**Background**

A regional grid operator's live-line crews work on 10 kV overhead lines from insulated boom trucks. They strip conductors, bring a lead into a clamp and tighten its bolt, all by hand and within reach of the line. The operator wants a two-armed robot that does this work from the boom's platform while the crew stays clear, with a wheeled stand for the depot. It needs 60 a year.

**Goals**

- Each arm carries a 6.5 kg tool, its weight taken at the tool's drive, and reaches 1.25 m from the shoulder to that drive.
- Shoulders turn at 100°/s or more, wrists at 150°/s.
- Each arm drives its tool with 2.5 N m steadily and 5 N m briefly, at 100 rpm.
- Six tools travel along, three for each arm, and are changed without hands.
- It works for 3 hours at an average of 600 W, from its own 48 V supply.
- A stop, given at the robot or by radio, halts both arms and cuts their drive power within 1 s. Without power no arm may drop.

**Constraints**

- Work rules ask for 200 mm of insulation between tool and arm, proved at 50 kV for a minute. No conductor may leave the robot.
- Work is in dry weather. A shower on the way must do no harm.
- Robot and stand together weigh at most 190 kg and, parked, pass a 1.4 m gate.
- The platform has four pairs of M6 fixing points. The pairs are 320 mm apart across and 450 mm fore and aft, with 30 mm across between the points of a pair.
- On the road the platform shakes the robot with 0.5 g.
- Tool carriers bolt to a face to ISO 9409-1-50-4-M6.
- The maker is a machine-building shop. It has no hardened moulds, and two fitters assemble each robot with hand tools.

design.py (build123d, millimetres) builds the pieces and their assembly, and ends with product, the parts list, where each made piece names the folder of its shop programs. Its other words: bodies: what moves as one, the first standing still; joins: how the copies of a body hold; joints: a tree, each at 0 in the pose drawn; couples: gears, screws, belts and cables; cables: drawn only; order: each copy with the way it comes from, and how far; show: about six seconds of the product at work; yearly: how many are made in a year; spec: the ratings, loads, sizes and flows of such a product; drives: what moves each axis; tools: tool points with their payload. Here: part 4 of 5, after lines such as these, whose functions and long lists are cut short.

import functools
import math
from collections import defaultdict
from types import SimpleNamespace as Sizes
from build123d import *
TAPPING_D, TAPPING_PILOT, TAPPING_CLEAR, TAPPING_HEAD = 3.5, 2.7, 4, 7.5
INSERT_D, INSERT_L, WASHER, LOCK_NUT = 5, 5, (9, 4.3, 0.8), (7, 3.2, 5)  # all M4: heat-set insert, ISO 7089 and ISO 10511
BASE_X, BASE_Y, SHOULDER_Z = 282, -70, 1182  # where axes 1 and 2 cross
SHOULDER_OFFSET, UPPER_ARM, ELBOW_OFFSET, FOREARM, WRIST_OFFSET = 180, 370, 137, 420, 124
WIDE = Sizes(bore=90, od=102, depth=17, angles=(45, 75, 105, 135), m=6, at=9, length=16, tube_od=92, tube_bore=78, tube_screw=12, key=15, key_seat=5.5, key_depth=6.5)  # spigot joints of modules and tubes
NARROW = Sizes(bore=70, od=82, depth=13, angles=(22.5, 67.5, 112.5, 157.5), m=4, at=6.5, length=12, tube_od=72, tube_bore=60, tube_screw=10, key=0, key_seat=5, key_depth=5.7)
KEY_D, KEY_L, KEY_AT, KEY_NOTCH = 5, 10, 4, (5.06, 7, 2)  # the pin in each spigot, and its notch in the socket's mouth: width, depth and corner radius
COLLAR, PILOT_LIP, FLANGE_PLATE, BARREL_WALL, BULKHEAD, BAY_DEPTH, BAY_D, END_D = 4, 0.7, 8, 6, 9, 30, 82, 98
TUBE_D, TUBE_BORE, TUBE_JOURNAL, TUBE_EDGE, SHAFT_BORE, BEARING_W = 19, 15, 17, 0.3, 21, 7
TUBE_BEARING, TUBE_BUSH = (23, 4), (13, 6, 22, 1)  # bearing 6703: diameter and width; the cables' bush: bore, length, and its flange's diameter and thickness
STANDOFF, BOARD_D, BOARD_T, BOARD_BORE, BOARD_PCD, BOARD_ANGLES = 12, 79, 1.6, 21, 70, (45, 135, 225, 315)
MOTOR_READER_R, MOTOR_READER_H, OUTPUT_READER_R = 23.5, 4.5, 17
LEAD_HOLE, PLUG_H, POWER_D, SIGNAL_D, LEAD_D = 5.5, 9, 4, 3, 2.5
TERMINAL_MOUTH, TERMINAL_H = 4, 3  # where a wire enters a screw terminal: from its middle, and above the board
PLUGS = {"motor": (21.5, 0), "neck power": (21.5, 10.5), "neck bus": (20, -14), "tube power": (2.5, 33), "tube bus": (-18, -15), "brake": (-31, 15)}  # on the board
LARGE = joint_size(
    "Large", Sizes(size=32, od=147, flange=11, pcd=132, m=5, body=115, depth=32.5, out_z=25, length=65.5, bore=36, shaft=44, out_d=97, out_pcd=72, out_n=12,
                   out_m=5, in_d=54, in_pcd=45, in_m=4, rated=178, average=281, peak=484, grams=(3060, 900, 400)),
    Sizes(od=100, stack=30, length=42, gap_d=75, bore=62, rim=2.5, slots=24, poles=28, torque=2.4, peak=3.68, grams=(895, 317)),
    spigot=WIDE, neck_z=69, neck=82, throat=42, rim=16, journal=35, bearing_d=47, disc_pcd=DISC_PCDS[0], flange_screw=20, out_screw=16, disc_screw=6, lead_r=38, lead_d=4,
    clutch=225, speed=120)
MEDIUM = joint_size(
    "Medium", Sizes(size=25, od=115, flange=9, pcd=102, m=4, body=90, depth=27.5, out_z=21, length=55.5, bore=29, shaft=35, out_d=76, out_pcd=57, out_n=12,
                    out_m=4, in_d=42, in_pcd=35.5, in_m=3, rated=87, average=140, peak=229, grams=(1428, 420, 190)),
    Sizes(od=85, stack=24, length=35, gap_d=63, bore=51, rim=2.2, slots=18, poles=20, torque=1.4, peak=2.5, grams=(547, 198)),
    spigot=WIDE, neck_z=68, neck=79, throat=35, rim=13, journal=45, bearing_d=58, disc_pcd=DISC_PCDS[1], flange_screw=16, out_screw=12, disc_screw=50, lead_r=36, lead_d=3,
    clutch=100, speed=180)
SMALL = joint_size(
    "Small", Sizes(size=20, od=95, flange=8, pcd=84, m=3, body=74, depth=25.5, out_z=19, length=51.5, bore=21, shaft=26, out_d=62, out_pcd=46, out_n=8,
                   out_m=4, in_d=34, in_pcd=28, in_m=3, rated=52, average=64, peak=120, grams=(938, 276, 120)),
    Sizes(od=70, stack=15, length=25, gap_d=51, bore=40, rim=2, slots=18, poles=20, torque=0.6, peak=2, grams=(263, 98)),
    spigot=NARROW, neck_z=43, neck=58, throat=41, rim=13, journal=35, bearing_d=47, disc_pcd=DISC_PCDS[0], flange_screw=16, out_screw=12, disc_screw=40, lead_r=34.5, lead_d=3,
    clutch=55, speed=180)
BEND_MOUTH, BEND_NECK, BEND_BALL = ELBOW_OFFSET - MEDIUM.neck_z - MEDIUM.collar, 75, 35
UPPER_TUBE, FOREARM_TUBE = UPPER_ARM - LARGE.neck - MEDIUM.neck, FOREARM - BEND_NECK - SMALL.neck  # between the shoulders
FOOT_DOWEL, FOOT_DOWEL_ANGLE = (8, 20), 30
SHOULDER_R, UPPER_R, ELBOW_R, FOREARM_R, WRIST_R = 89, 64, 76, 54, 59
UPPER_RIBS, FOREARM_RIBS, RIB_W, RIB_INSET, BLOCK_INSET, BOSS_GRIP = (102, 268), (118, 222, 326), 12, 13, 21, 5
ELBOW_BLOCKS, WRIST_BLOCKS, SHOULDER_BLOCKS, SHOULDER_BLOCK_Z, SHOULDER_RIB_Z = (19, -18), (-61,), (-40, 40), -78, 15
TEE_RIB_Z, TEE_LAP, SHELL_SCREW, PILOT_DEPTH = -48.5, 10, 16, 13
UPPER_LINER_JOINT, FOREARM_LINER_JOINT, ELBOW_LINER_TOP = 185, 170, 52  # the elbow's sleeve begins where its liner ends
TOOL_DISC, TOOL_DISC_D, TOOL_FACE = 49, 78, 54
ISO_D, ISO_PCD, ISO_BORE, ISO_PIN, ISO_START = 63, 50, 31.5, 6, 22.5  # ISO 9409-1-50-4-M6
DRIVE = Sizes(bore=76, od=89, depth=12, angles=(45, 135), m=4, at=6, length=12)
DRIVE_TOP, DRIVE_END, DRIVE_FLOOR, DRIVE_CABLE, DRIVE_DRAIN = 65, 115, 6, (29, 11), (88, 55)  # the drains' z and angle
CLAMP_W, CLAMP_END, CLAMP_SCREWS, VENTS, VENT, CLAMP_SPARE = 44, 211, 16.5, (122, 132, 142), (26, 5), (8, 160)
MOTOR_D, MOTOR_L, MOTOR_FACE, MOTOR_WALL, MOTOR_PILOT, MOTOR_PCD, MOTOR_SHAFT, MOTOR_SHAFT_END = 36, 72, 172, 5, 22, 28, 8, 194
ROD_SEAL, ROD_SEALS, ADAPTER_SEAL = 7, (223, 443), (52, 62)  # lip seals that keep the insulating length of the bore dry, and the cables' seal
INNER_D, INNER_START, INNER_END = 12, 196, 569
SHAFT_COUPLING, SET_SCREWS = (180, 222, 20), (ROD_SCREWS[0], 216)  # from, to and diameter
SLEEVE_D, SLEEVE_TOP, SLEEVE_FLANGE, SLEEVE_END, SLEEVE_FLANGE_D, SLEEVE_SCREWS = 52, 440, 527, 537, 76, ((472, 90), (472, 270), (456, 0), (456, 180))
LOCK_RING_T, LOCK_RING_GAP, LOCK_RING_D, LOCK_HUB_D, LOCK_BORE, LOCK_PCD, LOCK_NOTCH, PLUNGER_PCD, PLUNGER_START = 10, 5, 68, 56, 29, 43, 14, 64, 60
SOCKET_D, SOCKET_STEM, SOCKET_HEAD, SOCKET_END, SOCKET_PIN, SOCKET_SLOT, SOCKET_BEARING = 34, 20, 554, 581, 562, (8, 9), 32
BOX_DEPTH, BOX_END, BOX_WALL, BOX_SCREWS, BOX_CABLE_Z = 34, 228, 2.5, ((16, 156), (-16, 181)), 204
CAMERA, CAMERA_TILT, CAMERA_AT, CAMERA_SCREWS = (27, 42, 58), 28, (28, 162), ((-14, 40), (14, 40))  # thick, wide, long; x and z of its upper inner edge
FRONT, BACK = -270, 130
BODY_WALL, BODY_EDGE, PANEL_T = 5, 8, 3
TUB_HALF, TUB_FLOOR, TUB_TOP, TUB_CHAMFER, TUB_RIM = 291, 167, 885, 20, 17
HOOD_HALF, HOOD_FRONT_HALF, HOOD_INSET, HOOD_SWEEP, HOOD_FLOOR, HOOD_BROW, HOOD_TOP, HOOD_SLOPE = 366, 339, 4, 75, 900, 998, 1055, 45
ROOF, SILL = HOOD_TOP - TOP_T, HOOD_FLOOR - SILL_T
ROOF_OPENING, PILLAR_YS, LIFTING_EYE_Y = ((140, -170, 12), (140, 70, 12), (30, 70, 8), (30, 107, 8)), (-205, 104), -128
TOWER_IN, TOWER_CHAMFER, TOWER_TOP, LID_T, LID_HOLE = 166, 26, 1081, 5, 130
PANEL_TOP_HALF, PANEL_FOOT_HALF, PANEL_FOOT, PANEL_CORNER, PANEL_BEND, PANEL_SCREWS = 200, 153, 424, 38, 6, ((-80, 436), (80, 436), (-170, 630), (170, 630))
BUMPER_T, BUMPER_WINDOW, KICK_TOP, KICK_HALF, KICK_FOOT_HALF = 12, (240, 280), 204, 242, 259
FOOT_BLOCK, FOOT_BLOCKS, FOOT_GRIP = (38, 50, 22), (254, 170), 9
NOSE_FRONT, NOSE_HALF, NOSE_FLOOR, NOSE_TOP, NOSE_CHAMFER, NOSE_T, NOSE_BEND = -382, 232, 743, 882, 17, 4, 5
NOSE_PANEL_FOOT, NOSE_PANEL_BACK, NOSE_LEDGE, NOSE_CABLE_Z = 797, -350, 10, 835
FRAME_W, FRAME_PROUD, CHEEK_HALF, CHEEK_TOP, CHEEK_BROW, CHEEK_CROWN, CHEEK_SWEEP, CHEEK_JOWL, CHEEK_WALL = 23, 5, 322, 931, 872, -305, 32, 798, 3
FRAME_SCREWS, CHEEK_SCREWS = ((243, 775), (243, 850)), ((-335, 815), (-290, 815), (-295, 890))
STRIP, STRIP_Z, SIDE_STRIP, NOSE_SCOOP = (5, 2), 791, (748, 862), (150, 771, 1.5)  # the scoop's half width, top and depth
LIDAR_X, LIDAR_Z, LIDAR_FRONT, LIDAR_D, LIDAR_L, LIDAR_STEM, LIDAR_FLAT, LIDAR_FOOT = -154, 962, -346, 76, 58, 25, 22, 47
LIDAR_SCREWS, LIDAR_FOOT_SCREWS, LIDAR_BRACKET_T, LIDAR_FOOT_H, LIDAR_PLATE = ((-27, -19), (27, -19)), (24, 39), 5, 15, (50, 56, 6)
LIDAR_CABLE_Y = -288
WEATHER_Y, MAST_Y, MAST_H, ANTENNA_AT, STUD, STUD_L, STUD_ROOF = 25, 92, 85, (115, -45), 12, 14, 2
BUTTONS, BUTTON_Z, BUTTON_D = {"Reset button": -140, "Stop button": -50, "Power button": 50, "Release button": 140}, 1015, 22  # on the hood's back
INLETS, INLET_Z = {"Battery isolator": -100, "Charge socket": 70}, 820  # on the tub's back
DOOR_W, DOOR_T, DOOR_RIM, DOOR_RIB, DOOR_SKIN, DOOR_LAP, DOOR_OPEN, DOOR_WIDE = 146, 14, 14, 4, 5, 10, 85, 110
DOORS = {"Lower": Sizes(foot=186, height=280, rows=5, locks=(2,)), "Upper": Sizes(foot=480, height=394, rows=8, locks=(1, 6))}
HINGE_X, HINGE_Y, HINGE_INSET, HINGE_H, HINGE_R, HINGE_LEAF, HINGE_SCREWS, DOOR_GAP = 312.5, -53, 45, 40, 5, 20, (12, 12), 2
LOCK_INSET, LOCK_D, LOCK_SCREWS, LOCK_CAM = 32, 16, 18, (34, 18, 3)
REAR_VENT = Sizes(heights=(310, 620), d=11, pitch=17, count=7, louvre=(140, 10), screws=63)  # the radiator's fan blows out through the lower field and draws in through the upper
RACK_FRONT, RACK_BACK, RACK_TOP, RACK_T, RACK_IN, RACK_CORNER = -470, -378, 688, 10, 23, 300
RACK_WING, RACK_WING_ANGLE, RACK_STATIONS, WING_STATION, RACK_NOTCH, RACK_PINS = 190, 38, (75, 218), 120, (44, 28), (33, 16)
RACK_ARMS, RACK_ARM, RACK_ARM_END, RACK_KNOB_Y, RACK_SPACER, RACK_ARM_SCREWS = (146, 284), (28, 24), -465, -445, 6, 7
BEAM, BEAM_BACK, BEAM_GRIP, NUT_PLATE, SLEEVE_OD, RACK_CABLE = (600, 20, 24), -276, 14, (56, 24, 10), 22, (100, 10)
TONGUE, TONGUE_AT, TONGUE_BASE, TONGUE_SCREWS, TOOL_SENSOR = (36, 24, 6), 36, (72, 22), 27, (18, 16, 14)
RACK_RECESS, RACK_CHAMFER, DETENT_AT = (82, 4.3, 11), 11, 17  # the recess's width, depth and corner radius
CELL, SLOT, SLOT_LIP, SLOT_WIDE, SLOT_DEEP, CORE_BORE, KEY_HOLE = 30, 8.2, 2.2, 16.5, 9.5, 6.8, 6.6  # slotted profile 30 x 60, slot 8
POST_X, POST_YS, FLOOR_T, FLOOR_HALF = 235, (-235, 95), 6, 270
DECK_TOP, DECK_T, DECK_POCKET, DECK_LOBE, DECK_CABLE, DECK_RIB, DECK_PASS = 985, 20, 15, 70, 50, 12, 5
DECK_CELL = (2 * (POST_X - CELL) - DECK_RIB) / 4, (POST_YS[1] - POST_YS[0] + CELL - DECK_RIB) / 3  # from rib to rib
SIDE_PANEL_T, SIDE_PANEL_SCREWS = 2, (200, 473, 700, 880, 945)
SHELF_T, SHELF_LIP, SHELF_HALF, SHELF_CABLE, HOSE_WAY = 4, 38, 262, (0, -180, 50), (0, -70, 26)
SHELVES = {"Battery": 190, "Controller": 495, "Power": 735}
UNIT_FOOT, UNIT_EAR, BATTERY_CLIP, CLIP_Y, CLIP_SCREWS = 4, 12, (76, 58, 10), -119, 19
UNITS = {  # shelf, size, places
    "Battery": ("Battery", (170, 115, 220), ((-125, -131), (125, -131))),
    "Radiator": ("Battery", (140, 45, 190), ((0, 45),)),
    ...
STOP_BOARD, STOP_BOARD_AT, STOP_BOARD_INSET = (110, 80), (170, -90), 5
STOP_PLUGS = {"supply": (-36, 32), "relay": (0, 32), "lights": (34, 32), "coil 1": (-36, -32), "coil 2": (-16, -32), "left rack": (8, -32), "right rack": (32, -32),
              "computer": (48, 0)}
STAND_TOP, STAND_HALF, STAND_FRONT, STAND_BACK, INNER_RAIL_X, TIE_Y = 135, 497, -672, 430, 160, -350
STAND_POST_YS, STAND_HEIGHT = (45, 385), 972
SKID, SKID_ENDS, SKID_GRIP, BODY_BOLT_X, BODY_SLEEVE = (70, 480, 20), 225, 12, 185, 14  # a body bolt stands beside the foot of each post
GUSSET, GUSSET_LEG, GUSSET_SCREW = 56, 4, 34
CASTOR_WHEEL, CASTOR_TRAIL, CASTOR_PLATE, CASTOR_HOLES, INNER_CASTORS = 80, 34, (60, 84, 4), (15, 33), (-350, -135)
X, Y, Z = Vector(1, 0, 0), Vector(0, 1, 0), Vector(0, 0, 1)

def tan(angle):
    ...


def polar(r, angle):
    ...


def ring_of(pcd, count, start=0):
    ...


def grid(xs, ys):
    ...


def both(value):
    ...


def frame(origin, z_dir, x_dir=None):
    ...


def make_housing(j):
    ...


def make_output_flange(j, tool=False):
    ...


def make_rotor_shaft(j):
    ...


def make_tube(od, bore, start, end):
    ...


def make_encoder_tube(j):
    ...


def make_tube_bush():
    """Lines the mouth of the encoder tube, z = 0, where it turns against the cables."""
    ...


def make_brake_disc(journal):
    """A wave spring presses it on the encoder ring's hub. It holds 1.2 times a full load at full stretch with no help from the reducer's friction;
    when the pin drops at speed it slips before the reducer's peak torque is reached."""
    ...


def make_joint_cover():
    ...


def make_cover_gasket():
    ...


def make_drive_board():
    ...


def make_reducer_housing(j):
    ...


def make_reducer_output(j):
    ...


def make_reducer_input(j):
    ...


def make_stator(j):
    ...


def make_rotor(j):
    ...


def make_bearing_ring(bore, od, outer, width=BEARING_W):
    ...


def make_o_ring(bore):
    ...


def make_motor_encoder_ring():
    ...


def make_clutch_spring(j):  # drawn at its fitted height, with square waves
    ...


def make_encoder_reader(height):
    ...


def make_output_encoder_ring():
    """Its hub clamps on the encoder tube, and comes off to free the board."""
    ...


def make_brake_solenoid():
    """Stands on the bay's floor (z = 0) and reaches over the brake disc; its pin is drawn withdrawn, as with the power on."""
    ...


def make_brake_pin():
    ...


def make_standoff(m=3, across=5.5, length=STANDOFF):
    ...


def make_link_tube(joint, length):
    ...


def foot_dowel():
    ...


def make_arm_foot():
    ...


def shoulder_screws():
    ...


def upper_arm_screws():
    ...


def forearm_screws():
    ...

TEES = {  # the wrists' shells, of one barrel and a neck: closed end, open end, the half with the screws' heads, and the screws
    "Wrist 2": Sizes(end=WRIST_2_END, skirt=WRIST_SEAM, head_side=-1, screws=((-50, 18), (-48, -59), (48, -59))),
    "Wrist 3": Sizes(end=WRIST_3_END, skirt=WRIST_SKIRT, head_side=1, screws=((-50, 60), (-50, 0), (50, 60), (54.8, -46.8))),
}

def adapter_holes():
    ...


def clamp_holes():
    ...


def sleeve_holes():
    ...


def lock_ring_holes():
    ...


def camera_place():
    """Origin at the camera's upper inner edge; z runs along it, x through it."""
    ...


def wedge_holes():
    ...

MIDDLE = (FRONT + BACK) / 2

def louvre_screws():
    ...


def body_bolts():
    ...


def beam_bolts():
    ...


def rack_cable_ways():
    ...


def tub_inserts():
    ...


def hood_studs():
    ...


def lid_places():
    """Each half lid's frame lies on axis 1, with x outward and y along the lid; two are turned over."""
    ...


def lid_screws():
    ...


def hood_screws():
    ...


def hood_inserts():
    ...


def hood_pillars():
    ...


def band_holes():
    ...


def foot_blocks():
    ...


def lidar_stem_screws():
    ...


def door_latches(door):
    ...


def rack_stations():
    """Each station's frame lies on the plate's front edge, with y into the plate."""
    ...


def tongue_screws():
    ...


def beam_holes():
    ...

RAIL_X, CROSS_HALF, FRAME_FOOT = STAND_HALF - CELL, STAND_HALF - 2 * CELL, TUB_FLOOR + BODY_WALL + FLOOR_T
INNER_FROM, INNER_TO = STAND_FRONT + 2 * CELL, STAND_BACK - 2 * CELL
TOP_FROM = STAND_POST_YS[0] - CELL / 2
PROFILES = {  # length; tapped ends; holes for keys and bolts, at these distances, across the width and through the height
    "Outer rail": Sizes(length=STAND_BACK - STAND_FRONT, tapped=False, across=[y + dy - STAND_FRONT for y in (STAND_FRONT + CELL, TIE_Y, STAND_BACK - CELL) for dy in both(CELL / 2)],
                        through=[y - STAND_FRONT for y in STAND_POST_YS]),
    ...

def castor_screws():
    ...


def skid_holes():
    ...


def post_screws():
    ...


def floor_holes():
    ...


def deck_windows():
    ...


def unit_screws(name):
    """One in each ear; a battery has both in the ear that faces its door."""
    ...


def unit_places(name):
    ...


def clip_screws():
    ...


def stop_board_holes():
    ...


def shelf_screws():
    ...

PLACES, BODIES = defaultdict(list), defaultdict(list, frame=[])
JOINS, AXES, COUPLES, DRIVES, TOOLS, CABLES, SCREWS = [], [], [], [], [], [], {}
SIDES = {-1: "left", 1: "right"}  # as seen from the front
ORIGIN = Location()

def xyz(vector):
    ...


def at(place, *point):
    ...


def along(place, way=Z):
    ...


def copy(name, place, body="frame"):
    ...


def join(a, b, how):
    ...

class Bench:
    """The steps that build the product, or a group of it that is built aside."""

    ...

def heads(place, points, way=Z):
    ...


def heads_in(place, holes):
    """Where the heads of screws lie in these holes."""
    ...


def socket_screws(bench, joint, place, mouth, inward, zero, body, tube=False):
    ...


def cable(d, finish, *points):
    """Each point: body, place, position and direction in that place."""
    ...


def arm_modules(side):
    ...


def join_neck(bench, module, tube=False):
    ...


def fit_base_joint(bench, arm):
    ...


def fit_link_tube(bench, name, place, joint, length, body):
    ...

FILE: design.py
def fit_links(bench, arm):
    m, upper, fore, across = arm.modules, along(arm.seats[1], X), along(arm.bend, X), along(arm.bend)
    limb = Bench(arm.name + " upper arm")
    limb.mount(m[1].bench)
    tube = fit_link_tube(limb, "Upper arm tube", arm.centres[1] * frame((LARGE.neck, 0, 0), X, Z), WIDE, UPPER_TUBE, arm.links[2])
    join_neck(limb, m[1], tube=True)
    limb.mount(m[2].bench, upper, 40)
    join_neck(limb, m[2], tube=True)
    for name, k in (("Shoulder sleeve", 1), ("Elbow sleeve", 2)):
        join(limb.put(name, arm.seats[k], -across, 80, arm.links[2]), m[k].housing, "glue")
    fit_shell(limb, "Upper arm", arm.centres[1], upper_arm_screws(), arm.links[2], tube, 1, ["Upper arm root liner", "Upper arm end liner"],
              [("Upper arm rib B", Pos(x, 0, 0)) for x in UPPER_RIBS] + [("Elbow block B", Pos(UPPER_ARM, 0, z)) for z in ELBOW_BLOCKS],
              [("Shoulder cap", arm.centres[1]), ("Elbow cap", arm.centres[2])])
    bench.mount(limb, across, 19)
    bench.turn_off(Z * 200)
    join_neck(bench, m[0])
    forearm = Bench(arm.name + " forearm")
    forearm.put("Elbow bend", arm.bend, body=arm.links[3])
    arm.fore_tube = fit_link_tube(forearm, "Forearm tube", arm.bend * frame((BEND_NECK, 0, 0), X, Z), NARROW, FOREARM_TUBE, arm.links[3])
    socket_screws(forearm, NARROW, arm.bend, (BEND_NECK, 0, 0), -X, Z, arm.links[3], tube=True)
    forearm.mount(m[3].bench, fore, 40)
    join_neck(forearm, m[3], tube=True)
    bench.mount(forearm, -across, 40)
    socket_screws(bench, WIDE, arm.bend, (0, 0, BEND_MOUTH), -Z, X, arm.links[3])
    for k in (4, 5):
        bench.mount(m[k].bench, along(arm.seats[k - 1]), 30)
        bench.turn_off(Z * 150)
        join_neck(bench, m[k])
    join(bench.put("Flange guard", arm.seats[5], -Z, 50, arm.links[6]), m[5].flange, "glue")


def fit_shell(bench, name, place, spots, body, grips, head_side, liners=(), inserts=(), caps=(), hemmed=0, travel=90, turn=None):
    """Both halves, with what is bonded to them, and the screws that draw them together. What lies on the hemmed side comes up from below."""
    for side, letter in ((-1, "B"), (1, "A")):
        half, out = Bench(f"{body} shell {letter}"), along(place, Y) * side
        shell = half.put(f"{name} shell {letter}", place, body=body)
        for kind, spot in [(kind, ORIGIN) for kind in liners] if side == head_side else [(kind, spot * Rot(90 - 90 * head_side, 0, 0)) for kind, spot in inserts]:
            insert = half.put(kind, place * spot, -out, 100, body)
            join(insert, shell, "glue")
            if "block" not in kind:
                join(insert, grips, "clamp")
        for kind, end in caps:
            join(half.put(f"{kind} {'A' if along(end, Y).dot(out) > 0 else 'B'}", end, -along(end), 30, body), shell, "glue")
        if liners:
            bench.mount(half, out, 110)
        else:
            bench.step([shell], out, 50 if side == hemmed else 110)
            join(shell, grips, "clamp")
        if side == hemmed:
            bench.turn_off(along(place, X) * -22, out * (TEE_LAP + 1), Z * -200)
    if head_side == hemmed:
        travel, turn = 72, Z * -250
    seats = heads(place, [(x, head_side * BOSS_GRIP, z) for x, z in spots], head_side * Y)
    bench.screws("TAPPING", TAPPING_D, SHELL_SCREW, seats, body, travel)
    if turn:
        bench.turn_off(turn)
    plugs = bench.put_all("Screw plug", [seat * Pos(0, 0, 3) for seat in seats], along(seats[0]), travel - 9, body)
    if turn:
        bench.turn_off(turn)
    for plug_, (x, z) in zip(plugs, spots):
        holder = liners[(x > FOREARM_LINER_JOINT) * (len(liners) - 1)] if liners else f"{name} shell {'A' if head_side > 0 else 'B'}"
        join(plug_, f"{holder}-{len(PLACES[holder])}", "press")


def fit_shells(bench, arm):
    fit_shell(bench, "Shoulder", arm.centres[0], shoulder_screws(), arm.links[1], arm.modules[0].housing, 1, ["Shoulder liner"],
              [("Shoulder rib B", ORIGIN)] + [("Shoulder block B", Pos(x, 0, 0)) for x in SHOULDER_BLOCKS], travel=SHOULDER_R + SHELL_SCREW, turn=Z * 200)
    for name, k, hemmed in (("Wrist 3", 5, -arm.side), ("Wrist 2", 4, 0)):
        fit_shell(bench, name, arm.centres[k], TEES[name].screws, arm.links[k], arm.modules[k].housing, TEES[name].head_side, hemmed=hemmed)
    fit_shell(bench, "Forearm", arm.bend, forearm_screws(), arm.links[3], arm.fore_tube, -1, ["Forearm root liner", "Forearm end liner"],
              [("Forearm rib B", Pos(x, 0, 0)) for x in FOREARM_RIBS] + [("Wrist block B", Pos(FOREARM, 0, z)) for z in WRIST_BLOCKS], [("Wrist cap", arm.centres[3])],
              turn=along(arm.bend) * -200 if arm.side > 0 else None)  # the right arm's screws face the hood, and come in from the side


def fit_rod_unit(bench, arm):
    place, body, spindle, out = arm.outputs[5], arm.links[6], arm.name + " spindle", arm.side * X
    flange_pin = bench.put("Flange dowel", place * Pos(*polar(ISO_PCD / 2, ISO_START + 45), TOOL_FACE - 7), -Z, 30, body)
    adapter = bench.put("Rod adapter", place, -Z, 30, body)
    join(bench.put("Cable seal", place, -Z, 40, body), adapter, "press")
    bench.screws("ISO4762", 6, 20, heads_in(place, adapter_holes().axial[:4]), body)

    unit, shaft, end = Bench(arm.name + " rod unit"), Bench(arm.name + " inner shaft"), Bench(arm.name + " rod end")
    clamp = unit.put("Motor clamp", place, body=body)
    motor = [copy("Tool motor", place, body), copy("Tool motor shaft", place, spindle)]
    unit.step(motor, Z, 100)
    unit.screws("ISO4762", 3, 10, heads_in(place, clamp_holes().motor), body)
    unit.put("Drive cup", place, Z, 40, body)
    unit.screws("ISO4762", 4, 12, heads(place, [(x, y, DRIVE_END - DRIVE_FLOOR) for x, y in grid(both(CLAMP_SCREWS), both(CLAMP_SCREWS))], -Z), body, 80)
    coupling = shaft.put("Shaft coupling", place, body=spindle)
    inner = shaft.put("Inner shaft", place, -Z, 40, spindle)
    shaft.screws("ISO4026", 4, 4, heads(place, [(0, -INNER_D / 2 - 4, SET_SCREWS[1])], -Y), spindle, 20)
    shaft.screws("ISO4026", 4, 6, heads(place, [(0, 0.5 - MOTOR_SHAFT / 2 - 6, SET_SCREWS[0])], -Y), spindle, 20)
    unit.mount(shaft, -Z, 50)
    stick = Bench(arm.name + " rod")  # only screws hold it, so that it comes off for its routine test
    tube = stick.put("Insulating rod", place, body=body)
    for z, way in zip(ROD_SEALS, (Z, -Z)):
        join(stick.put("Rod seal", place * Pos(0, 0, z), way, 70, body), tube, "press")
    unit.mount(stick, -Z, 400)
    unit.screws("ISO7380", 4, 8, heads_in(place, clamp_holes().rod), body, 20)

    sleeve = end.put("Rod sleeve", place, body=body)
    race = place * Pos(0, 0, SLEEVE_END - BEARING_W)
    rings = [copy("Bearing 20 outer ring", race, body), copy("Bearing 20 inner ring", race, spindle)]
    end.step(rings, -Z, 20)
    end.put("Lock ring", place, -Z, 20, body)
    end.screws("ISO4762", 4, 16, heads_in(place, lock_ring_holes()), body)
    end.put_all("Plunger", [place * Pos(x, y, SLEEVE_FLANGE) for x, y in ring_of(PLUNGER_PCD, 3, PLUNGER_START)], Z, 110, body)
    unit.mount(end, -Z, 140)
    unit.screws("ISO4762", 5, 12, heads_in(place, sleeve_holes().radial), body, 20)
    socket = unit.put("Drive socket", place, -Z, 60, spindle)
    pin = unit.put("Socket pin", place * frame((-15, 0, SOCKET_PIN), X), out, 40, spindle)

    box = Bench(arm.name + " driver box")
    case = box.put("Driver box", place, body=body)
    join(box.put("Tool driver", place, out, 40, body), case, "glue")
    unit.mount(box, -out, 40)
    unit.screws("ISO4762", 3, 10, heads(place, [(-CLAMP_W / 2 - 5, y, z) for y, z in BOX_SCREWS], -X), body)
    unit.put("Camera wedge", place, out, 30, body)
    unit.screws("ISO4762", 3, 10, heads_in(place, wedge_holes().clamp), body)
    lens = place * camera_place()
    unit.put("Wrist camera", lens, along(lens, X), 40, body)
    unit.screws("ISO4762", 3, 30, heads(lens, [(CAMERA[0] - 4, y, z) for y, z in CAMERA_SCREWS], X), body)
    bench.mount(unit, -Z, 20)
    socket_screws(bench, DRIVE, place, (0, 0, DRIVE_TOP), Z, Vector(*polar(1, ISO_START)), body)

    for a, b, how in ((flange_pin, arm.modules[5].flange, "press"), (inner, coupling, "glue"), (rings[0], sleeve, "press"), (rings[1], socket, "press"), (pin, socket, "press")):
        join(a, b, how)
    AXES.append({"name": spindle, "type": "hinge", "on": body, "moves": spindle, "at": xyz(place.position), "axis": xyz(-Z)})
    DRIVES.append({"joint": spindle, "by": motor, "rated": 3, "peak": 6, "speed": 720})
    TOOLS.append({"on": socket, "at": xyz(at(place, 0, 0, SOCKET_END)), "payload_kg": 6.5})  # the heaviest tool; with the rod unit, 10 kg on the flange


# ---------------------------------------------------------------- stand
def slot_nuts(bench, spots):
    """Each spot lies on a profile's face, with z out of it and x along the slot. A nut drops in and turns a quarter."""
    for spot in spots:
        bench.put("Slot nut", spot * Pos(0, 0, -SLOT_LIP), along(spot), 15)
        bench.steps[-1]["turn"] = {"at": xyz(spot.position), "axis": xyz(along(spot)), "angle": 90}


def profile_group(title, name, place):
    """A profile with the button screws whose heads slide into its neighbours' slots."""
    bench = Bench(title)
    bench.put(name, place)
    for z, way in ((-SLOT_LIP, -Z), (PROFILES[name].length + SLOT_LIP, Z)):
        bench.screws("ISO7380", 8, 20, heads(place, [(x, 0, z) for x in both(CELL / 2)], way), travel=30)
    return bench


def gusset_places():
    """Corner and the two legs' directions of each gusset."""
    corners = [(INNER_RAIL_X - CELL, INNER_FROM, -1, 1)]
    for x, inward in ((INNER_RAIL_X + CELL, 1), (CROSS_HALF, -1)):
        corners += [(x, INNER_FROM, inward, 1), (x, TIE_Y - CELL, inward, -1)]
    return [frame((side * x, y, STAND_TOP - CELL / 2), side * u * v * Z, side * u * X) for side in both(1) for x, y, u, v in corners]


def castor_places():
    spots = [(side * RAIL_X, y, 90 - 90 * side) for side in both(1) for y in (STAND_FRONT + 45, STAND_BACK - 45)] + [(x, y, 180) for x, y in grid(both(INNER_RAIL_X), INNER_CASTORS)]
    return [Pos(x, y, STAND_TOP - CELL) * Rot(0, 0, turn) for x, y, turn in spots]


def lying(x, y, way, top=STAND_TOP):
    return frame((x, y, top - CELL / 2), way, way.cross(Z))


def fit_stand(bench):
    bench.mount(profile_group("front rail", "Cross rail", lying(-CROSS_HALF, STAND_FRONT + CELL, X)))
    for side, word in SIDES.items():
        inner = profile_group(f"{word} inner rail", "Inner rail", lying(side * INNER_RAIL_X, INNER_FROM, Y))
        inner.mount(profile_group(f"{word} tie", "Tie", lying(side * (INNER_RAIL_X + CELL), TIE_Y, side * X)), -Y, 320)
        bench.mount(inner, side * X, 340)
    bench.mount(profile_group("rear rail", "Cross rail", lying(-CROSS_HALF, STAND_BACK - CELL, X)), X, 660)
    for side, word in SIDES.items():
        bench.put("Outer rail", lying(side * RAIL_X, STAND_FRONT, Y), -Y, 1120)
        for k, y in enumerate(STAND_POST_YS):
            bench.mount(profile_group(f"{word} post {k + 1}", "Stand post", Pos(side * RAIL_X, y, STAND_TOP)), Y, STAND_BACK - y + CELL)
        bench.put("Top rail", lying(side * RAIL_X, TOP_FROM, Y, STAND_HEIGHT), Y, 390)
    for corner in gusset_places():
        legs = [corner * frame((GUSSET_SCREW, 0, 0), Y, X), corner * frame((0, GUSSET_SCREW, 0), X, Y)]
        slot_nuts(bench, legs)
        bench.put("Gusset", corner, Z, 40)
        bench.screws("ISO4762", 6, 12, [leg * Pos(0, 0, GUSSET_LEG) for leg in legs], travel=90)
    for place in castor_places():
        spots = [place * frame((x, y, 0), -Z, Y) for x, y in castor_screws()]
        slot_nuts(bench, spots)
        bench.step([copy("Castor fork", place), copy("Castor wheel", place * frame((CASTOR_TRAIL, 0, CASTOR_WHEEL / 2 - STAND_TOP + CELL), Y))], -Z, 20)
        bench.screws("ISO4762", 6, 12, [spot * Pos(0, 0, CASTOR_PLATE[2]) for spot in spots], travel=20)
    for side in both(1):
        place = Pos(side * INNER_RAIL_X, MIDDLE, STAND_TOP) * Rot(0, 0, 90 - 90 * side)
        slot_nuts(bench, [place * frame((h.at.X, h.at.Y, 0), Z, Y) for h in skid_holes().ends])
        bench.put("Skid", place, Z, 30)
        bench.screws("ISO4762", 6, 20, heads_in(place, skid_holes().ends))


# ---------------------------------------------------------------- body
def upright(y):
    """The frame of a flat panel on a front face."""
    return frame((0, y, 0), -Y, X)


def heat_set(bench, moulding, holes):
    for h in holes:
        join(bench.put("Insert", frame(h.at, -h.way), -h.way, 10), moulding, "press")  # melted in by its knurl


def nose_group():
    nose, ends = Bench("nose"), {}
    for side, word in SIDES.items():
        end = Bench(f"{word} nose end")
        ends[side] = end.put(f"{word.title()} nose frame", ORIGIN)
        end.put(f"{word.title()} cheek", ORIGIN, side * X, 20)
        end.screws("TAPPING", TAPPING_D, SHELL_SCREW, heads(ORIGIN, [(side * (NOSE_HALF + FRAME_W - BOSS_GRIP), y, z) for y, z in CHEEK_SCREWS], -side * X))
        join(end.put("Side light strip", Pos(side * (NOSE_HALF + FRAME_W - 9), 0, 0), -Y, 20), ends[side], "glue")
        nose.mount(end, *((X, 30) if side > 0 else ()))
        if side < 0:
            wrap = nose.put("Nose", ORIGIN, X, 30)
        join(wrap, ends[side], "glue")
    join(nose.put("Front light strip", frame((0, NOSE_FRONT, STRIP_Z), -Y, X), -Y, 10), wrap, "glue")
    nose.put("Lidar foot", Pos(LIDAR_X, LIDAR_FRONT, NOSE_TOP), Z, 20)
    nose.put("Lidar plate", Pos(LIDAR_X, LIDAR_FRONT, NOSE_TOP - NOSE_T - LIDAR_PLATE[2]), Y, 80)
    nose.screws("ISO4762", 4, 25, heads(ORIGIN, [(LIDAR_X, LIDAR_FRONT + y, NOSE_TOP + LIDAR_FOOT_H) for y in LIDAR_FOOT_SCREWS]), travel=30)
    face = frame((LIDAR_X, LIDAR_FRONT + LIDAR_BRACKET_T, LIDAR_Z), -Y, X)
    nose.put("Lidar bracket", face, Z, 20)
    nose.screws("ISO4762", 3, 10, heads(face, [(x, y, LIDAR_BRACKET_T) for x, y in lidar_stem_screws()]), travel=20)
    join(nose.put("Nose panel", ORIGIN, (Z - Y).normalized(), 30), wrap, "glue")
    nose.put("Lidar", face, Y, 20)
    nose.screws("ISO4762", 3, 10, heads(face, [(x, y, LIDAR_BRACKET_T) for x, y in LIDAR_SCREWS]), travel=20)
    return nose


def fit_tub(bench):
    base = Bench("bumper")
    bumper = base.put("Bumper", Pos(0, 0, TUB_FLOOR - BUMPER_T))
    join(base.put("Kick plate", upright(FRONT), Z, 20), bumper, "glue")
    base.put_all("Foot block", [Pos(x, y, TUB_FLOOR - BUMPER_T) for x, y in foot_blocks()], -Z, 20)
    base.screws("ISO4762", 5, 20, heads(ORIGIN, [(x, y, TUB_FLOOR - BUMPER_T - FOOT_GRIP) for x, y in foot_blocks()], -Z), travel=40)
    bench.mount(base, Z, 30)
    tub = Bench("tub")
    heat_set(tub, tub.put("Tub", ORIGIN), tub_inserts())
    bench.mount(tub, Z, 60)
    bench.put_all("Body sleeve", [Pos(x, y, STAND_TOP + SKID[2]) for x, y in body_bolts()], Z, 50)
    bench.put("Front panel", ORIGIN, -Y, 30)
    bench.screws("ISO7380", 4, 8, heads(upright(FRONT), [(x, z, PANEL_T) for x, z in PANEL_SCREWS]), travel=20)
    vents = [frame((0, BACK, height), Y, -X) for height in REAR_VENT.heights]
    bench.put_all("Vent louvre", vents, Y, 20)
    bench.screws("ISO7380", 4, 8, [vent * Pos(x, y, PANEL_T) for vent in vents for x, y in louvre_screws()], travel=20)
    bench.mount(nose_group(), -Y, 80)
    bench.screws("TAPPING", TAPPING_D, SHELL_SCREW, heads(ORIGIN, [(side * x, FRONT + BODY_WALL, z) for side in both(1) for x, z in FRAME_SCREWS], Y), travel=30)

def fit_frame(bench):
    cage, floor = Bench("frame"), Pos(0, 0, FRAME_FOOT - FLOOR_T)
    cage.put("Floor plate", floor)
    cage.put_all("Frame post", [Pos(x, y, FRAME_FOOT) for x, y in grid(both(POST_X), POST_YS)], Z, 20)
    cage.screws("ISO10642", 8, 25, heads_in(floor, floor_holes()))
    slot_nuts(cage, [frame((x, y, level + z), Y if y < MIDDLE else -Y, Z) for level in SHELVES.values() for x, y, z in shelf_screws()])
    for side in both(1):
        spots = [frame((side * (POST_X + CELL), y, z), side * X, Z) for y, z in grid(POST_YS, SIDE_PANEL_SCREWS)]
        slot_nuts(cage, spots)
        cage.put("Side panel", frame((side * (POST_X + CELL + SIDE_PANEL_T / 2) - SIDE_PANEL_T / 2, 0, 0), X, Y), side * X, 20)
        cage.screws("ISO7380", 6, 10, [spot * Pos(0, 0, SIDE_PANEL_T) for spot in spots], travel=20)
    bench.mount(cage, Z, TUB_TOP - TUB_FLOOR)
    bench.screws("ISO4762", 6, 35, heads(ORIGIN, [(x, y, FRAME_FOOT) for x, y in body_bolts()]))
    for shelf, level in SHELVES.items():
        tray, top = Bench(f"{shelf.lower()} shelf"), Pos(0, 0, level + SHELF_T)
        sheet = tray.put(f"{shelf} shelf", Pos(0, 0, level))
        for name, (x, y, d) in (("Cable bush", SHELF_CABLE), ("Hose bush", HOSE_WAY)):
            join(tray.put(name, top * Pos(x, y), Z, 20), sheet, "snap")
        units = [(name, top * place) for name in UNITS if UNITS[name][0] == shelf and name != "Battery" for place in unit_places(name)]
        tray.step([copy(name, place) for name, place in units], Z, 20)
        tray.screws("ISO4762", 4, 8, [place * Pos(x, y, UNIT_FOOT) for name, place in units for x, y in unit_screws(name)], travel=20)
        if shelf == "Battery":
            tray.put("Battery clip", top, Z, 20)
            tray.screws("ISO4762", 4, 14, heads(top, [(x, y, BATTERY_CLIP[2]) for x, y in clip_screws()]), travel=20)
        if shelf == "Power":
            card = top * Pos(*STOP_BOARD_AT)
            tray.put_all("Standoff", [card * Pos(x, y) for x, y in stop_board_holes()], Z, 20)
            tray.put("Stop board", card * Pos(0, 0, STANDOFF), Z, 20)
            tray.screws("ISO4762", 3, 6, heads(card, [(x, y, STANDOFF + BOARD_T) for x, y in stop_board_holes()]), travel=20)
        bench.mount(tray, Z, DECK_TOP - level)
        bench.screws("ISO4762", 6, 12, [frame((x, y + way.Y * SHELF_T, level + z), way) for x, y, z in shelf_screws() for way in [Y if y < MIDDLE else -Y]], travel=20)
    for name, x in INLETS.items():
        fit_in_back(bench, name, x, BACK, INLET_Z)
    sill, under = Bench("sill"), Pos(0, 0, DECK_TOP - DECK_T)
    plate = sill.put("Sill", Pos(0, 0, SILL))
    join(sill.put("Sill seal", Pos(0, 0, SILL), -Z, 20), plate, "glue")
    bench.mount(sill, Z, 100)
    deck = bench.put("Deck", under, Z, 30)
    bench.screws("ISO4762", 8, 40, heads(under, [(x, y, DECK_T) for x, y in post_screws()]))
    for dowel in bench.put_all("Foot dowel", [Pos(x, BASE_Y, DECK_TOP - FOOT_DOWEL[1] / 2) * Pos(*foot_dowel()) for x in both(BASE_X)], Z, 20):
        join(dowel, deck, "press")
    bench.put_all("Hood pillar", [Pos(x, y, DECK_TOP) for x, y in hood_pillars()], Z, 20)
    bench.put_all("Lifting eye", [Pos(x, LIFTING_EYE_Y, DECK_TOP) for x in both(DECK_CELL[0])], Z, 30)


def fit_batteries(bench):
    """Through the lower doors; they are charged in place, and come out only to be replaced."""
    for place in [Pos(0, 0, SHELVES["Battery"] + SHELF_T) * place for place in unit_places("Battery")]:
        bench.put("Battery", place, along(place, X), 14)
        bench.turn_off(Z * 6, along(place, X) * 280)
        bench.screws("ISO4762", 4, 8, [place * Pos(x, y, UNIT_FOOT) for x, y in unit_screws("Battery")], travel=20)


def fit_in_back(bench, name, x, y, z):
    bench.put(name, frame((x, y, z), Y), Y, 50)
    bench.put("Panel nut M22", frame((x, y - BODY_WALL, z), -Y), -Y, 50)


def fit_hood(bench):
    hood, front = Bench("hood"), upright(FRONT + HOOD_INSET)
    heat_set(hood, hood.put("Hood", ORIGIN), hood_inserts())
    hood.put("Band", front, -Y, 20)
    hood.screws("ISO10642", 4, 8, heads_in(front, band_holes()), travel=20)
    for name, x in BUTTONS.items():
        fit_in_back(hood, name, x, BACK - HOOD_INSET, BUTTON_Z)
    bench.mount(hood, Z, 350)
    bench.screws("ISO7380", 4, 10, heads(ORIGIN, [(x, y, SILL) for x, y in hood_screws()], -Z), travel=20)
    cover, top = Bench("top cover"), Pos(0, MAST_Y, HOOD_TOP + MAST_H)
    cover.put("Top cover", ORIGIN)
    for name, (x, y) in zip(("Weather sensor", "Mast", "Antenna", "Antenna"), hood_studs()):
        cover.put(name, Pos(x, y, HOOD_TOP), Z, 20)
    cover.put_all("Panel nut M12", [frame((x, y, ROOF), -Z) for x, y in hood_studs()], -Z, 20)
    cover.step([copy("Mast camera", top), copy("Camera window", top * frame((0, -20, 36), -Y))], Z, 20)
    bench.mount(cover, Z, 100)
    bench.screws("ISO7380", 6, 20, heads(ORIGIN, [(x, y, HOOD_TOP) for x, y in hood_pillars()]), travel=30)
    for place in lid_places():
        bench.put("Tower lid", place, along(place, Y), 100)
    bench.screws("ISO7380", 4, 10, heads(ORIGIN, [(x, y, TOWER_TOP + LID_T) for x, y in lid_screws()]), travel=20)


def station_places(side):
    return [frame((side * s.position.X, s.position.Y, RACK_TOP), Z, Vector(along(s, X).X, side * along(s, X).Y)) for s in rack_stations()]


def fit_rack(bench):
    level, arms = beam_bolts()[0][1], [side * x for side in both(1) for x in RACK_ARMS]
    carrier, back = Bench("rack carrier"), Pos(0, BEAM_BACK, level)
    carrier.put("Rack beam", back)
    carrier.put_all("Rack arm", [back * Pos(x, -BEAM[1], 0) for x in arms], -Y, 20)
    carrier.screws("ISO10642", 6, 30, heads_in(back, beam_holes().arms))
    for side in both(1):
        bench.put("Rack pad", frame((side * POST_X, POST_YS[0] - CELL / 2, level), -Y, X), -side * X, 2 * CELL)
        bench.turn_off(Y * 120, side * X * 250)  # through the upper door
    bench.put_all("Rack sleeve", [frame((x, BEAM_BACK, z), Y) for x, z in beam_bolts()], -Y, 40)
    bench.mount(carrier, -Y, 80)
    bench.put_all("Nut plate", [frame((x, POST_YS[0] + CELL / 2, level), Y, X) for x in both(POST_X)], Y, 40)
    bench.screws("ISO4762", 6, 80, heads_in(back, beam_holes().posts), travel=100)
    bench.put_all("Rack spacer", [Pos(x, RACK_KNOB_Y, RACK_TOP - RACK_T - RACK_SPACER) for x in arms], Z, 20)
    for side, word in SIDES.items():
        rack, stations = Bench(f"{word} rack"), station_places(side)
        plate = rack.put(f"{word.title()} rack plate", Pos(0, 0, RACK_TOP - RACK_T))
        for pin in rack.put_all("Rack pin", [s * Pos(x, RACK_PINS[1], -RACK_T) for s in stations for x in both(RACK_PINS[0])], Z, 20):
            join(pin, plate, "press")
        rack.put_all("Tongue", stations, Z, 20)
        rack.screws("ISO4762", 4, 14, [s * Pos(x, y, TONGUE[2]) for s in stations for x, y in tongue_screws()], travel=20)
        rack.put_all("Ball detent", [s * Pos(0, DETENT_AT) for s in stations], Z, 20)
        seats = [s * Pos(0, tongue_screws()[0][1], TONGUE[2]) for s in stations]
        rack.put_all("Tool sensor", seats, Z, 20)
        rack.screws("ISO4762", 4, 16, [s * Pos(0, 0, TOOL_SENSOR[2] - 3) for s in seats], travel=20)
        bench.mount(rack, -Y, 110)
    bench.put_all("Star knob", [Pos(x, RACK_KNOB_Y, RACK_TOP) for x in arms], Z, 40)


def fit_doors(bench):
    for side in both(1):
        for kind, door in DOORS.items():
            name, group = f"{SIDES[side]} {kind.lower()} door", Bench(f"{SIDES[side]} {kind.lower()} door")
            shut = frame((side * HINGE_X, HINGE_Y, door.foot + door.height / 2), -side * X, -Y)
            swung = Pos(shut.position) * Rot(0, 0, side * DOOR_OPEN) * Pos(-shut.position) * shut
            face = swung * Pos(0, 0, HINGE_X - TUB_HALF - DOOR_GAP - DOOR_T)
            leaf, knuckles, latches = group.put(f"{kind} door", face, body=name), both(door.height / 2 - HINGE_INSET), {}
            join(group.put(f"{kind} door seal", face, along(face), 20, name), leaf, "glue")
            for y in knuckles:
                pair = [copy("Hinge fixed leaf", shut * Pos(0, y, 0)), copy("Hinge door leaf", swung * Pos(0, y, 0), name)]
                group.step(pair, -along(face), 30)
            group.screws("TAPPING", TAPPING_D, SHELL_SCREW, heads(face, [(HINGE_SCREWS[0], y + dy, -BOSS_GRIP) for y in knuckles for dy in both(HINGE_SCREWS[1])], -Z), name)
            for k, (x, y) in enumerate(door_latches(door)):
                seat, cam = face * Pos(x, y, DOOR_T), f"{name} latch {k + 1}"
                parts = [copy("Latch", seat, name), copy("Latch cam", seat, cam)]
                group.step(parts, along(face), 40)
                group.screws("TAPPING", TAPPING_D, 13, heads(seat, [(0, dy, PANEL_T) for dy in both(LOCK_SCREWS)]), name)
                AXES.append({"name": cam, "type": "hinge", "on": name, "moves": cam, "at": xyz(seat.position), "axis": xyz(along(seat)), "range": [0, 90], "holds_by": parts})
                latches[cam] = 90
            bench.mount(group, side * X, 40)
            bolts = [shut * Pos(-HINGE_SCREWS[0], y + dy, HINGE_X - TUB_HALF) for y in knuckles for dy in both(HINGE_SCREWS[1])]
            bench.screws("ISO4762", 4, 16, [bolt * frame((0, 0, -BOSS_GRIP), -Z) for bolt in bolts])
            for part, depth in (("Washer", BODY_WALL), ("Lock nut", BODY_WALL + WASHER[2])):
                bench.put_all(part, [bolt * Pos(0, 0, depth) for bolt in bolts], -side * X, 10)
                bench.turn_off(Y * -90, side * X * 200)
            AXES.append({"name": name, "type": "hinge", "on": "frame", "moves": name, "at": xyz(shut.position), "axis": xyz(side * Z), "range": [-DOOR_OPEN, DOOR_WIDE - DOOR_OPEN],
                         "after": latches, "holds_by": "hand"})


# ---------------------------------------------------------------- cables
VIOLET = "#6a3fa0 rubber"
NECK_WINDOWS = {  # where the power and the bus cable enter the neck: position and direction from the board
    "Large": (((43, 7.5, 0.5), (1, -0.2, -0.5)), ((52, -5, -6), (1, 0, -0.6))),
    "Medium": (((43, 7.5, 0.5), (1, -0.2, -0.5)), ((51, -5, -6), (1, 0, -0.4))),
    "Small": (((42.8, 4.5, -14), -Z), ((42.8, -6, -18), -Z)),
}


def plug(module, name, way):
    return module.housed, module.face, (*PLUGS[name], BOARD_T + PLUG_H), way


def clamped(module, name, facing, way):
    """The end of a cable in one of the board's screw terminals."""
    return module.housed, module.face, tuple(Vector(*PLUGS[name], BOARD_T + TERMINAL_H) + facing * TERMINAL_MOUTH), way


def tube_way(module, kind):
    """From the board through the hollow shaft to the output."""
    if kind == "power":
        start, y, points = clamped(module, "tube power", -Y, -Y), -2.5, [((2.5, 9.5, 11.5), -Y), ((2.5, -3, -1), -Z)]
    else:
        start, y, points = plug(module, "tube bus", Z), 2.5, [((-10.3, -7.5, 19.5), (1, 1, 0)), ((-2.6, 0, 8), -Z)]
    return [start, *[(module.housed, module.face, p, way) for p, way in points], (module.driven, module.output, (0, y, module.j.gear.out_z + FLANGE_PLATE), Z)]


def neck_way(module, kind):
    """From the board out of the bay into the neck."""
    power, bus = NECK_WINDOWS[module.j.name]
    if kind == "power":
        start, points = clamped(module, "neck power", X, X), [power]
    else:
        start, points = plug(module, "neck bus", Z), [((29, -10, 19.5), (1, 0.45, 0)), ((37.5, -5, 9.5), -Z), bus]
    return [start, *[(module.housed, module.face, p, way) for p, way in points]]


def backward(points):
    return [(body, place, p, -Vector(way)) for body, place, p, way in points[::-1]]


def swept(corners, radius):
    """A run through fixed corners, each rounded."""
    corners = [Vector(p) for p in corners]
    ways, points = [(b - a).normalized() for a, b in zip(corners, corners[1:])], []
    for corner, before, after in zip(corners[1:], ways, ways[1:]):
        back = radius * tan(before.get_angle(after) / 2)
        points += [(corner - before * back, before), (corner + after * back, after)]
    return [("frame", ORIGIN, tuple(p), way) for p, way in [(corners[0], ways[0]), *points, (corners[-1], ways[-1])]]


def terminal(name, x=0, which=0):
    shelf, size, places = UNITS[name]
    return Vector(places[which][0] + x, places[which][1], SHELVES[shelf] + SHELF_T + size[2] + 8)


def stop_plug(name):
    return Vector(*STOP_BOARD_AT, SHELVES["Power"] + SHELF_T + STANDOFF + BOARD_T + PLUG_H) + Vector(STOP_PLUGS[name])


def above(point, z):
    return point.X, point.Y, z


def riser(k, *heights):
    """The k-th place in the shelves' cable way."""
    return [(SHELF_CABLE[0] + 8 * (k % 5 - 2), SHELF_CABLE[1] + 8 * (k // 5 - 1.5), z) for z in heights]


def wire(d, finish, *corners):
    cable(d, finish, *swept(corners, 3.5 * d))


def wire_arm(arm):
    m, side, black = arm.modules, arm.side, "black rubber"
    for k, (kind, d, finish) in enumerate((("power", POWER_D, "red rubber"), ("bus", SIGNAL_D, VIOLET))):
        y, start, level = 2.5 - 5 * k, terminal("Arm controller", side * (40 + 20 * k), side > 0), 920 + 10 * k
        feed = swept([start, above(start, 690 + 8 * k), *riser(2 * k + (side > 0), 690 + 8 * k, level), (side * BASE_X, BASE_Y - y, level), (side * BASE_X, BASE_Y - y, DECK_TOP)], 3.5 * d)
        cable(d, finish, *feed, *backward(tube_way(m[0], kind)))
        cable(d, finish, *neck_way(m[0], kind), *backward(tube_way(m[1], kind)))
        cable(d, finish, *neck_way(m[1], kind), *[(m[1].housed, arm.centres[1], (x, -2 * y, 0), X) for x in (110, UPPER_ARM - 110)], *backward(neck_way(m[2], kind)))
        bend = [(m[2].driven, arm.bend, p, way) for p, way in (((0, y, 28), -Z), ((28, y, 0), X), ((FOREARM - 100, y, 0), X))]
        cable(d, finish, *tube_way(m[2], kind), *bend, *backward(neck_way(m[3], kind)))
        for a, b in ((m[3], m[4]), (m[4], m[5])):
            cable(d, finish, *tube_way(a, kind), *backward(neck_way(b, kind)))
        tool = [((0, -y, DRIVE_TOP + 3), Z), ((-DRIVE_CABLE[0] - 1, -y, DRIVE_END - 9), Z), ((-DRIVE_CABLE[0] - 1, -y, DRIVE_END + 3), Z), ((-40, -y, DRIVE_END + 42), Z)]
        cable(d, finish, *tube_way(m[5], kind), *[(m[5].driven, m[5].output, p, way) for p, way in tool])
    for module in m:
        j, here, end = module.j, (module.housed, module.seat), clamped(module, "motor", X, -X)
        bend = j.board - BOARD_T - TERMINAL_H + j.lead_r - end[2][0]
        cable(j.lead_d, "#d8a020 rubber", (*here, (j.lead_r, 0, j.wall + 1.8), -Z), (*here, (j.lead_r, 0, bend), -Z), end)
        cable(LEAD_D, black, (module.housed, module.face, (-30, 7, BOARD_T + PLUG_H), Y), plug(module, "brake", Y))
    here, top = (m[5].driven, m[5].output), MOTOR_FACE - MOTOR_L
    cable(LEAD_D, black, *[(*here, p, way) for p, way in (((-9, 0, top), -Z), ((-17.5, 0, top - 8.5), -X), ((-26, 0, top), Z), ((-26, 0, DRIVE_END + 15), Z), ((-37.5, 0, DRIVE_END + 42), Z))])
    loop = (((33, 17, 129), (0.1, 1, 0)), ((37, 34, 150), Z), ((10, 39, 198), (-1, 0, 0.3)), ((-16, 42, BOX_CABLE_Z), -X), ((-31, 27, BOX_CABLE_Z), -Y), ((-31, 14, BOX_CABLE_Z), -Y), ((-42, -3, 186), -Z))
    cable(POWER_D, black, (here[0], here[1] * camera_place(), (CAMERA[0] / 2, 0, -9), -Z),
          *[(*here, (x, side * y, z), (Vector(way).X, side * Vector(way).Y, Vector(way).Z)) for (x, y, z), way in loop])


def wire_body():
    red, black, grey, blue = "red rubber", "black rubber", "grey rubber", "blue rubber"

    def link(d, finish, a, b, level, k=None, upper=None):
        wire(d, finish, a, above(a, level), *(riser(k, level, upper) if upper else ()), above(b, upper or level), b)

    for k in (0, 1):
        link(6, red, terminal("Battery", 10, k), terminal("Main fuse", 7 * k - 18), 455, 5 + k, 840 + 8 * k)
        link(6, black, terminal("Battery", -10, k), terminal("Return bar", 10 * k - 40), 463, 12 + k, 800 + 8 * k)
        link(6, red, terminal("Arm controller", 8, k), terminal("Fuse block", 10 * k - 8), 640, 7 + k, 850 + 8 * k)
        link(SIGNAL_D, VIOLET, terminal("Arm controller", 48 * k - 24, k), terminal("Safety relay", 8 * k - 44), 630, 18 + 4 * k, 896 + 4 * k)
        link(6, black, terminal("Arm controller", -8, k), terminal("Return bar", 30 + 10 * k), 650, 16 + k, 816 + 8 * k)
        link(SIGNAL_D, blue, terminal("Computer", 80 * k - 40), terminal("Arm controller", 40 - 80 * k, k), 620)
        link(LEAD_D, black, stop_plug(f"coil {k + 1}"), terminal("Contactor", 14, k), 822 + 4 * k)
    link(6, red, terminal("Contactor", 2, 1), terminal("Fuse block", -20), 835)
    link(POWER_D, red, terminal("Main fuse", 8), terminal("Fuse block", -40), 846)
    link(LEAD_D, red, terminal("24 V converter", -38), terminal("Fuse block", 28), 838)
    link(LEAD_D, red, terminal("Fuse block", 38), terminal("Safety relay", 44), 808)
    link(6, red, terminal("Contactor", 0), terminal("Contactor", -12, 1), 835)
    link(POWER_D, red, terminal("Fuse block", 14), terminal("Brake resistor", 10), 828)
    link(POWER_D, red, terminal("Contactor", -15), terminal("Auxiliary fuse", 8), 822)
    link(POWER_D, red, terminal("24 V converter", -45), terminal("12 V converter", -35), 805)
    for k, (name, x) in enumerate((("24 V converter", -15), ("12 V converter", -20), ("Brake resistor", -10))):
        link(POWER_D, black, terminal("Return bar", 10 * k - 15), terminal(name, x), 806 + 6 * k)
    link(POWER_D, black, terminal("24 V converter", 45), stop_plug("supply"), 815)
    link(POWER_D, black, terminal("Computer", -90), terminal("24 V converter", 30), 660, 9, 868)
    link(SIGNAL_D, black, terminal("12 V converter", 35), terminal("Radio", -40), 795)
    link(SIGNAL_D, black, terminal("Radiator", 0), terminal("12 V converter", 25), 470, 10, 874)
    link(SIGNAL_D, black, terminal("Coolant pump", 0), terminal("12 V converter", 15), 476, 11, 880)
    link(SIGNAL_D, blue, terminal("Computer", 90), terminal("Radio", -25), 668, 14, 886)
    link(SIGNAL_D, blue, terminal("Computer", 70), stop_plug("computer"), 676, 4, 892)
    link(POWER_D, black, stop_plug("relay"), terminal("Safety relay", 36), 812)
    link(POWER_D, black, terminal("Stop receiver"), terminal("Safety relay", 28), 818)
    for inlet, dx, d, finish, end, level in (("Battery isolator", -4, 6, red, terminal("Main fuse", 18), 832), ("Battery isolator", 4, 6, red, terminal("Contactor", -8), 840),
                                             ("Charge socket", 3, POWER_D, red, terminal("Fuse block", -32), 844), ("Charge socket", -3, POWER_D, black, terminal("Return bar", 15), 852)):
        x = INLETS[inlet] + dx
        wire(d, finish, (x, BACK - 45, INLET_Z), (x, 55, INLET_Z), (x, 10, level), above(end, level), end)
    wire(8, "clear", terminal("Coolant pump", -18), above(terminal("Coolant pump", -18), 435), above(terminal("Radiator", 50), 435), terminal("Radiator", 50))
    for k, source in enumerate((terminal("Coolant pump", 18), terminal("Radiator", -50))):
        port, x = terminal("Computer", 15 - 30 * k), HOSE_WAY[0] + 5 - 10 * k
        wire(8, "clear", source, above(source, 450), (x, HOSE_WAY[1], 450), (x, HOSE_WAY[1], 625), above(port, 625), port)

    for (x, y), way, end in zip(hood_studs(), (1, 3, 0, 2), [terminal("Radio", 10 * k) for k in (1, 2, 3, 4)]):
        x_way, y_way, d = deck_windows()[2 + way]
        y_way += 0 if x else math.copysign(14, y - y_way)
        wire(SIGNAL_D, grey, (x, y, HOOD_TOP - STUD_ROOF + (MAST_H if y == MAST_Y else 0)), (x, y, 1005), (x_way, y_way, 1005), (x_way, y_way, 900 + 4 * way), above(end, 900 + 4 * way), end)
    for k, (button, dx, end) in enumerate((("Stop button", 0, terminal("Safety relay", -20)), ("Reset button", -12, terminal("Safety relay", -10)), ("Release button", 14, terminal("Safety relay")),
                                           ("Power button", 0, terminal("Auxiliary fuse", -8)), ("Power button", 5, terminal("24 V converter", -30)))):
        x, way, level = BUTTONS[button], math.copysign(BUTTONS["Power button"], BUTTONS[button]) + dx, 936 + 5 * k
        xs = [way] if abs(x - way) < BUTTON_D / 2 else [x, way]
        wire(SIGNAL_D, black, (xs[0], BACK - HOOD_INSET - 45, BUTTON_Z), *[(x, 46, BUTTON_Z) for x in xs], (way, 46, level), above(end, level), end)

    def from_nose(d, k, end, *corners):
        x, z = polar(5, 90 * k)
        wire(d, black, *corners, (x, corners[-1][1], NOSE_CABLE_Z + z), (x, FRONT + 45, NOSE_CABLE_Z + z), above(end, NOSE_CABLE_Z + z), end)

    from_nose(SIGNAL_D, 1, terminal("Radio"), (LIDAR_X, LIDAR_CABLE_Y, LIDAR_Z - LIDAR_D / 2), (LIDAR_X, LIDAR_CABLE_Y, NOSE_CABLE_Z + 5))
    from_nose(LEAD_D, 3, stop_plug("lights"), (0, NOSE_FRONT, STRIP_Z), (0, FRONT - 70, STRIP_Z))
    for side in both(1):
        x = side * (NOSE_HALF + FRAME_W - 9)
        from_nose(LEAD_D, 1 - side, stop_plug("lights"), (x, NOSE_FRONT - FRAME_PROUD, STRIP_Z), (x, FRONT - 50, STRIP_Z), (5 * side, FRONT - 50, STRIP_Z))
        for k, station in enumerate(station_places(side)):
            (x, z), (dx, dz), end = rack_cable_ways()[side > 0], polar(2.2, 120 * k), stop_plug(f"{SIDES[side]} rack")
            lead = [at(station, 0, tongue_screws()[0][1] + y, TONGUE[2] + 5) for y in (TOOL_SENSOR[1] / 2, 65)]
            up = [Vector(p) + Vector(dx, dz) for p in riser(17 + 2 * side, z + dz, 810 + 3 * k)]
            wire(LEAD_D, black, *lead, (x + dx, -330, 690 - 4 * k), (x + dx, -316, z + dz), (x + dx, -235, z + dz), *up, above(end, 810 + 3 * k), end)


ARMS, LINE = [arm_modules(side) for side in SIDES], Bench()
fit_stand(LINE)
fit_tub(LINE)
fit_frame(LINE)
fit_batteries(LINE)
fit_doors(LINE)
for each in ARMS:
    fit_base_joint(LINE, each)
fit_hood(LINE)
for each in ARMS:
    fit_links(LINE, each)
    fit_shells(LINE, each)
fit_rack(LINE)
for each in ARMS:
    fit_rod_unit(LINE, each)
    wire_arm(each)
wire_body()


def copies(name, piece):
    return [place * piece for place in PLACES[name]]


if __name__ == "__main__":
    assembly = Compound(children=[
        *copies("Large housing", make_housing(LARGE)),  # Large housing
        *copies("Large output flange", make_output_flange(LARGE)),  # Large output flange
        *copies("Large rotor shaft", make_rotor_shaft(LARGE)),  # Large rotor shaft
        *copies("Large encoder tube", make_encoder_tube(LARGE)),  # Large encoder tube
        *copies("Large reducer housing", make_reducer_housing(LARGE)),  # Large reducer housing
        *copies("Large reducer output", make_reducer_output(LARGE)),  # Large reducer output
        *copies("Large reducer input", make_reducer_input(LARGE)),  # Large reducer input
        *copies("Large stator", make_stator(LARGE)),  # Large stator
        *copies("Large rotor", make_rotor(LARGE)),  # Large rotor
        *copies("Large O-ring", make_o_ring(LARGE.gear.body)),  # Large O-ring
        *copies("Medium housing", make_housing(MEDIUM)),  # Medium housing
        *copies("Medium output flange", make_output_flange(MEDIUM)),  # Medium output flange
        *copies("Medium rotor shaft", make_rotor_shaft(MEDIUM)),  # Medium rotor shaft
        *copies("Medium encoder tube", make_encoder_tube(MEDIUM)),  # Medium encoder tube
        *copies("Medium reducer housing", make_reducer_housing(MEDIUM)),  # Medium reducer housing
        *copies("Medium reducer output", make_reducer_output(MEDIUM)),  # Medium reducer output
        *copies("Medium reducer input", make_reducer_input(MEDIUM)),  # Medium reducer input
        *copies("Medium stator", make_stator(MEDIUM)),  # Medium stator
        *copies("Medium rotor", make_rotor(MEDIUM)),  # Medium rotor
        *copies("Medium O-ring", make_o_ring(MEDIUM.gear.body)),  # Medium O-ring
        *copies("Small housing", make_housing(SMALL)),  # Small housing
        *copies("Small output flange", make_output_flange(SMALL)),  # Small output flange
        *copies("Small rotor shaft", make_rotor_shaft(SMALL)),  # Small rotor shaft
        *copies("Small encoder tube", make_encoder_tube(SMALL)),  # Small encoder tube
        *copies("Small reducer housing", make_reducer_housing(SMALL)),  # Small reducer housing
        *copies("Small reducer output", make_reducer_output(SMALL)),  # Small reducer output
        *copies("Small reducer input", make_reducer_input(SMALL)),  # Small reducer input
        *copies("Small stator", make_stator(SMALL)),  # Small stator
        *copies("Small rotor", make_rotor(SMALL)),  # Small rotor
        *copies("Small O-ring", make_o_ring(SMALL.gear.body)),  # Small O-ring
        *copies("Large clutch spring", make_clutch_spring(LARGE)),  # Large clutch spring
        *copies("Medium clutch spring", make_clutch_spring(MEDIUM)),  # Medium clutch spring
        *copies("Small clutch spring", make_clutch_spring(SMALL)),  # Small clutch spring
        *copies("Tool flange", make_output_flange(SMALL, tool=True)),  # Tool flange
        *copies("Brake disc 35", make_brake_disc(LARGE.journal)),  # Brake disc 35
        *copies("Brake disc 45", make_brake_disc(MEDIUM.journal)),  # Brake disc 45
        *copies("Joint cover", make_joint_cover()),  # Joint cover
        *copies("Cover gasket", make_cover_gasket()),  # Cover gasket
        *copies("Drive board", make_drive_board()),  # Drive board
        *copies("Bearing 35 outer ring", make_bearing_ring(35, 47, outer=True)),  # Bearing 35 outer ring
        *copies("Bearing 35 inner ring", make_bearing_ring(35, 47, outer=False)),  # Bearing 35 inner ring
        *copies("Bearing 45 outer ring", make_bearing_ring(45, 58, outer=True)),  # Bearing 45 outer ring
        *copies("Bearing 45 inner ring", make_bearing_ring(45, 58, outer=False)),  # Bearing 45 inner ring
        *copies("Bearing 20 outer ring", make_bearing_ring(20, 32, outer=True)),  # Bearing 20 outer ring
        *copies("Bearing 20 inner ring", make_bearing_ring(20, 32, outer=False)),  # Bearing 20 inner ring
        *copies("Bearing 17 outer ring", make_bearing_ring(TUBE_JOURNAL, TUBE_BEARING[0], outer=True, width=TUBE_BEARING[1])),  # Bearing 17 outer ring
        *copies("Bearing 17 inner ring", make_bearing_ring(TUBE_JOURNAL, TUBE_BEARING[0], outer=False, width=TUBE_BEARING[1])),  # Bearing 17 inner ring
        *copies("Tube bush", make_tube_bush()),  # Tube bush
        *copies("Key pin", make_tube(KEY_D, 0, 0, KEY_L)),  # Key pin
        *copies("Motor encoder ring", make_motor_encoder_ring()),  # Motor encoder ring
        *copies("Motor encoder reader", make_encoder_reader(MOTOR_READER_H)),  # Motor encoder reader
        *copies("Output encoder ring", make_output_encoder_ring()),  # Output encoder ring
        *copies("Output encoder reader", make_encoder_reader(5)),  # Output encoder reader
        *copies("Brake solenoid", make_brake_solenoid()),  # Brake solenoid
        *copies("Brake pin", make_brake_pin()),  # Brake pin
        *copies("Standoff", make_standoff()),  # Standoff
        *copies("Arm foot", make_arm_foot()),  # Arm foot
        *copies("Foot dowel", make_tube(FOOT_DOWEL[0], 0, 0, FOOT_DOWEL[1])),  # Foot dowel
        *copies("Upper arm tube", make_link_tube(WIDE, UPPER_TUBE)),  # Upper arm tube
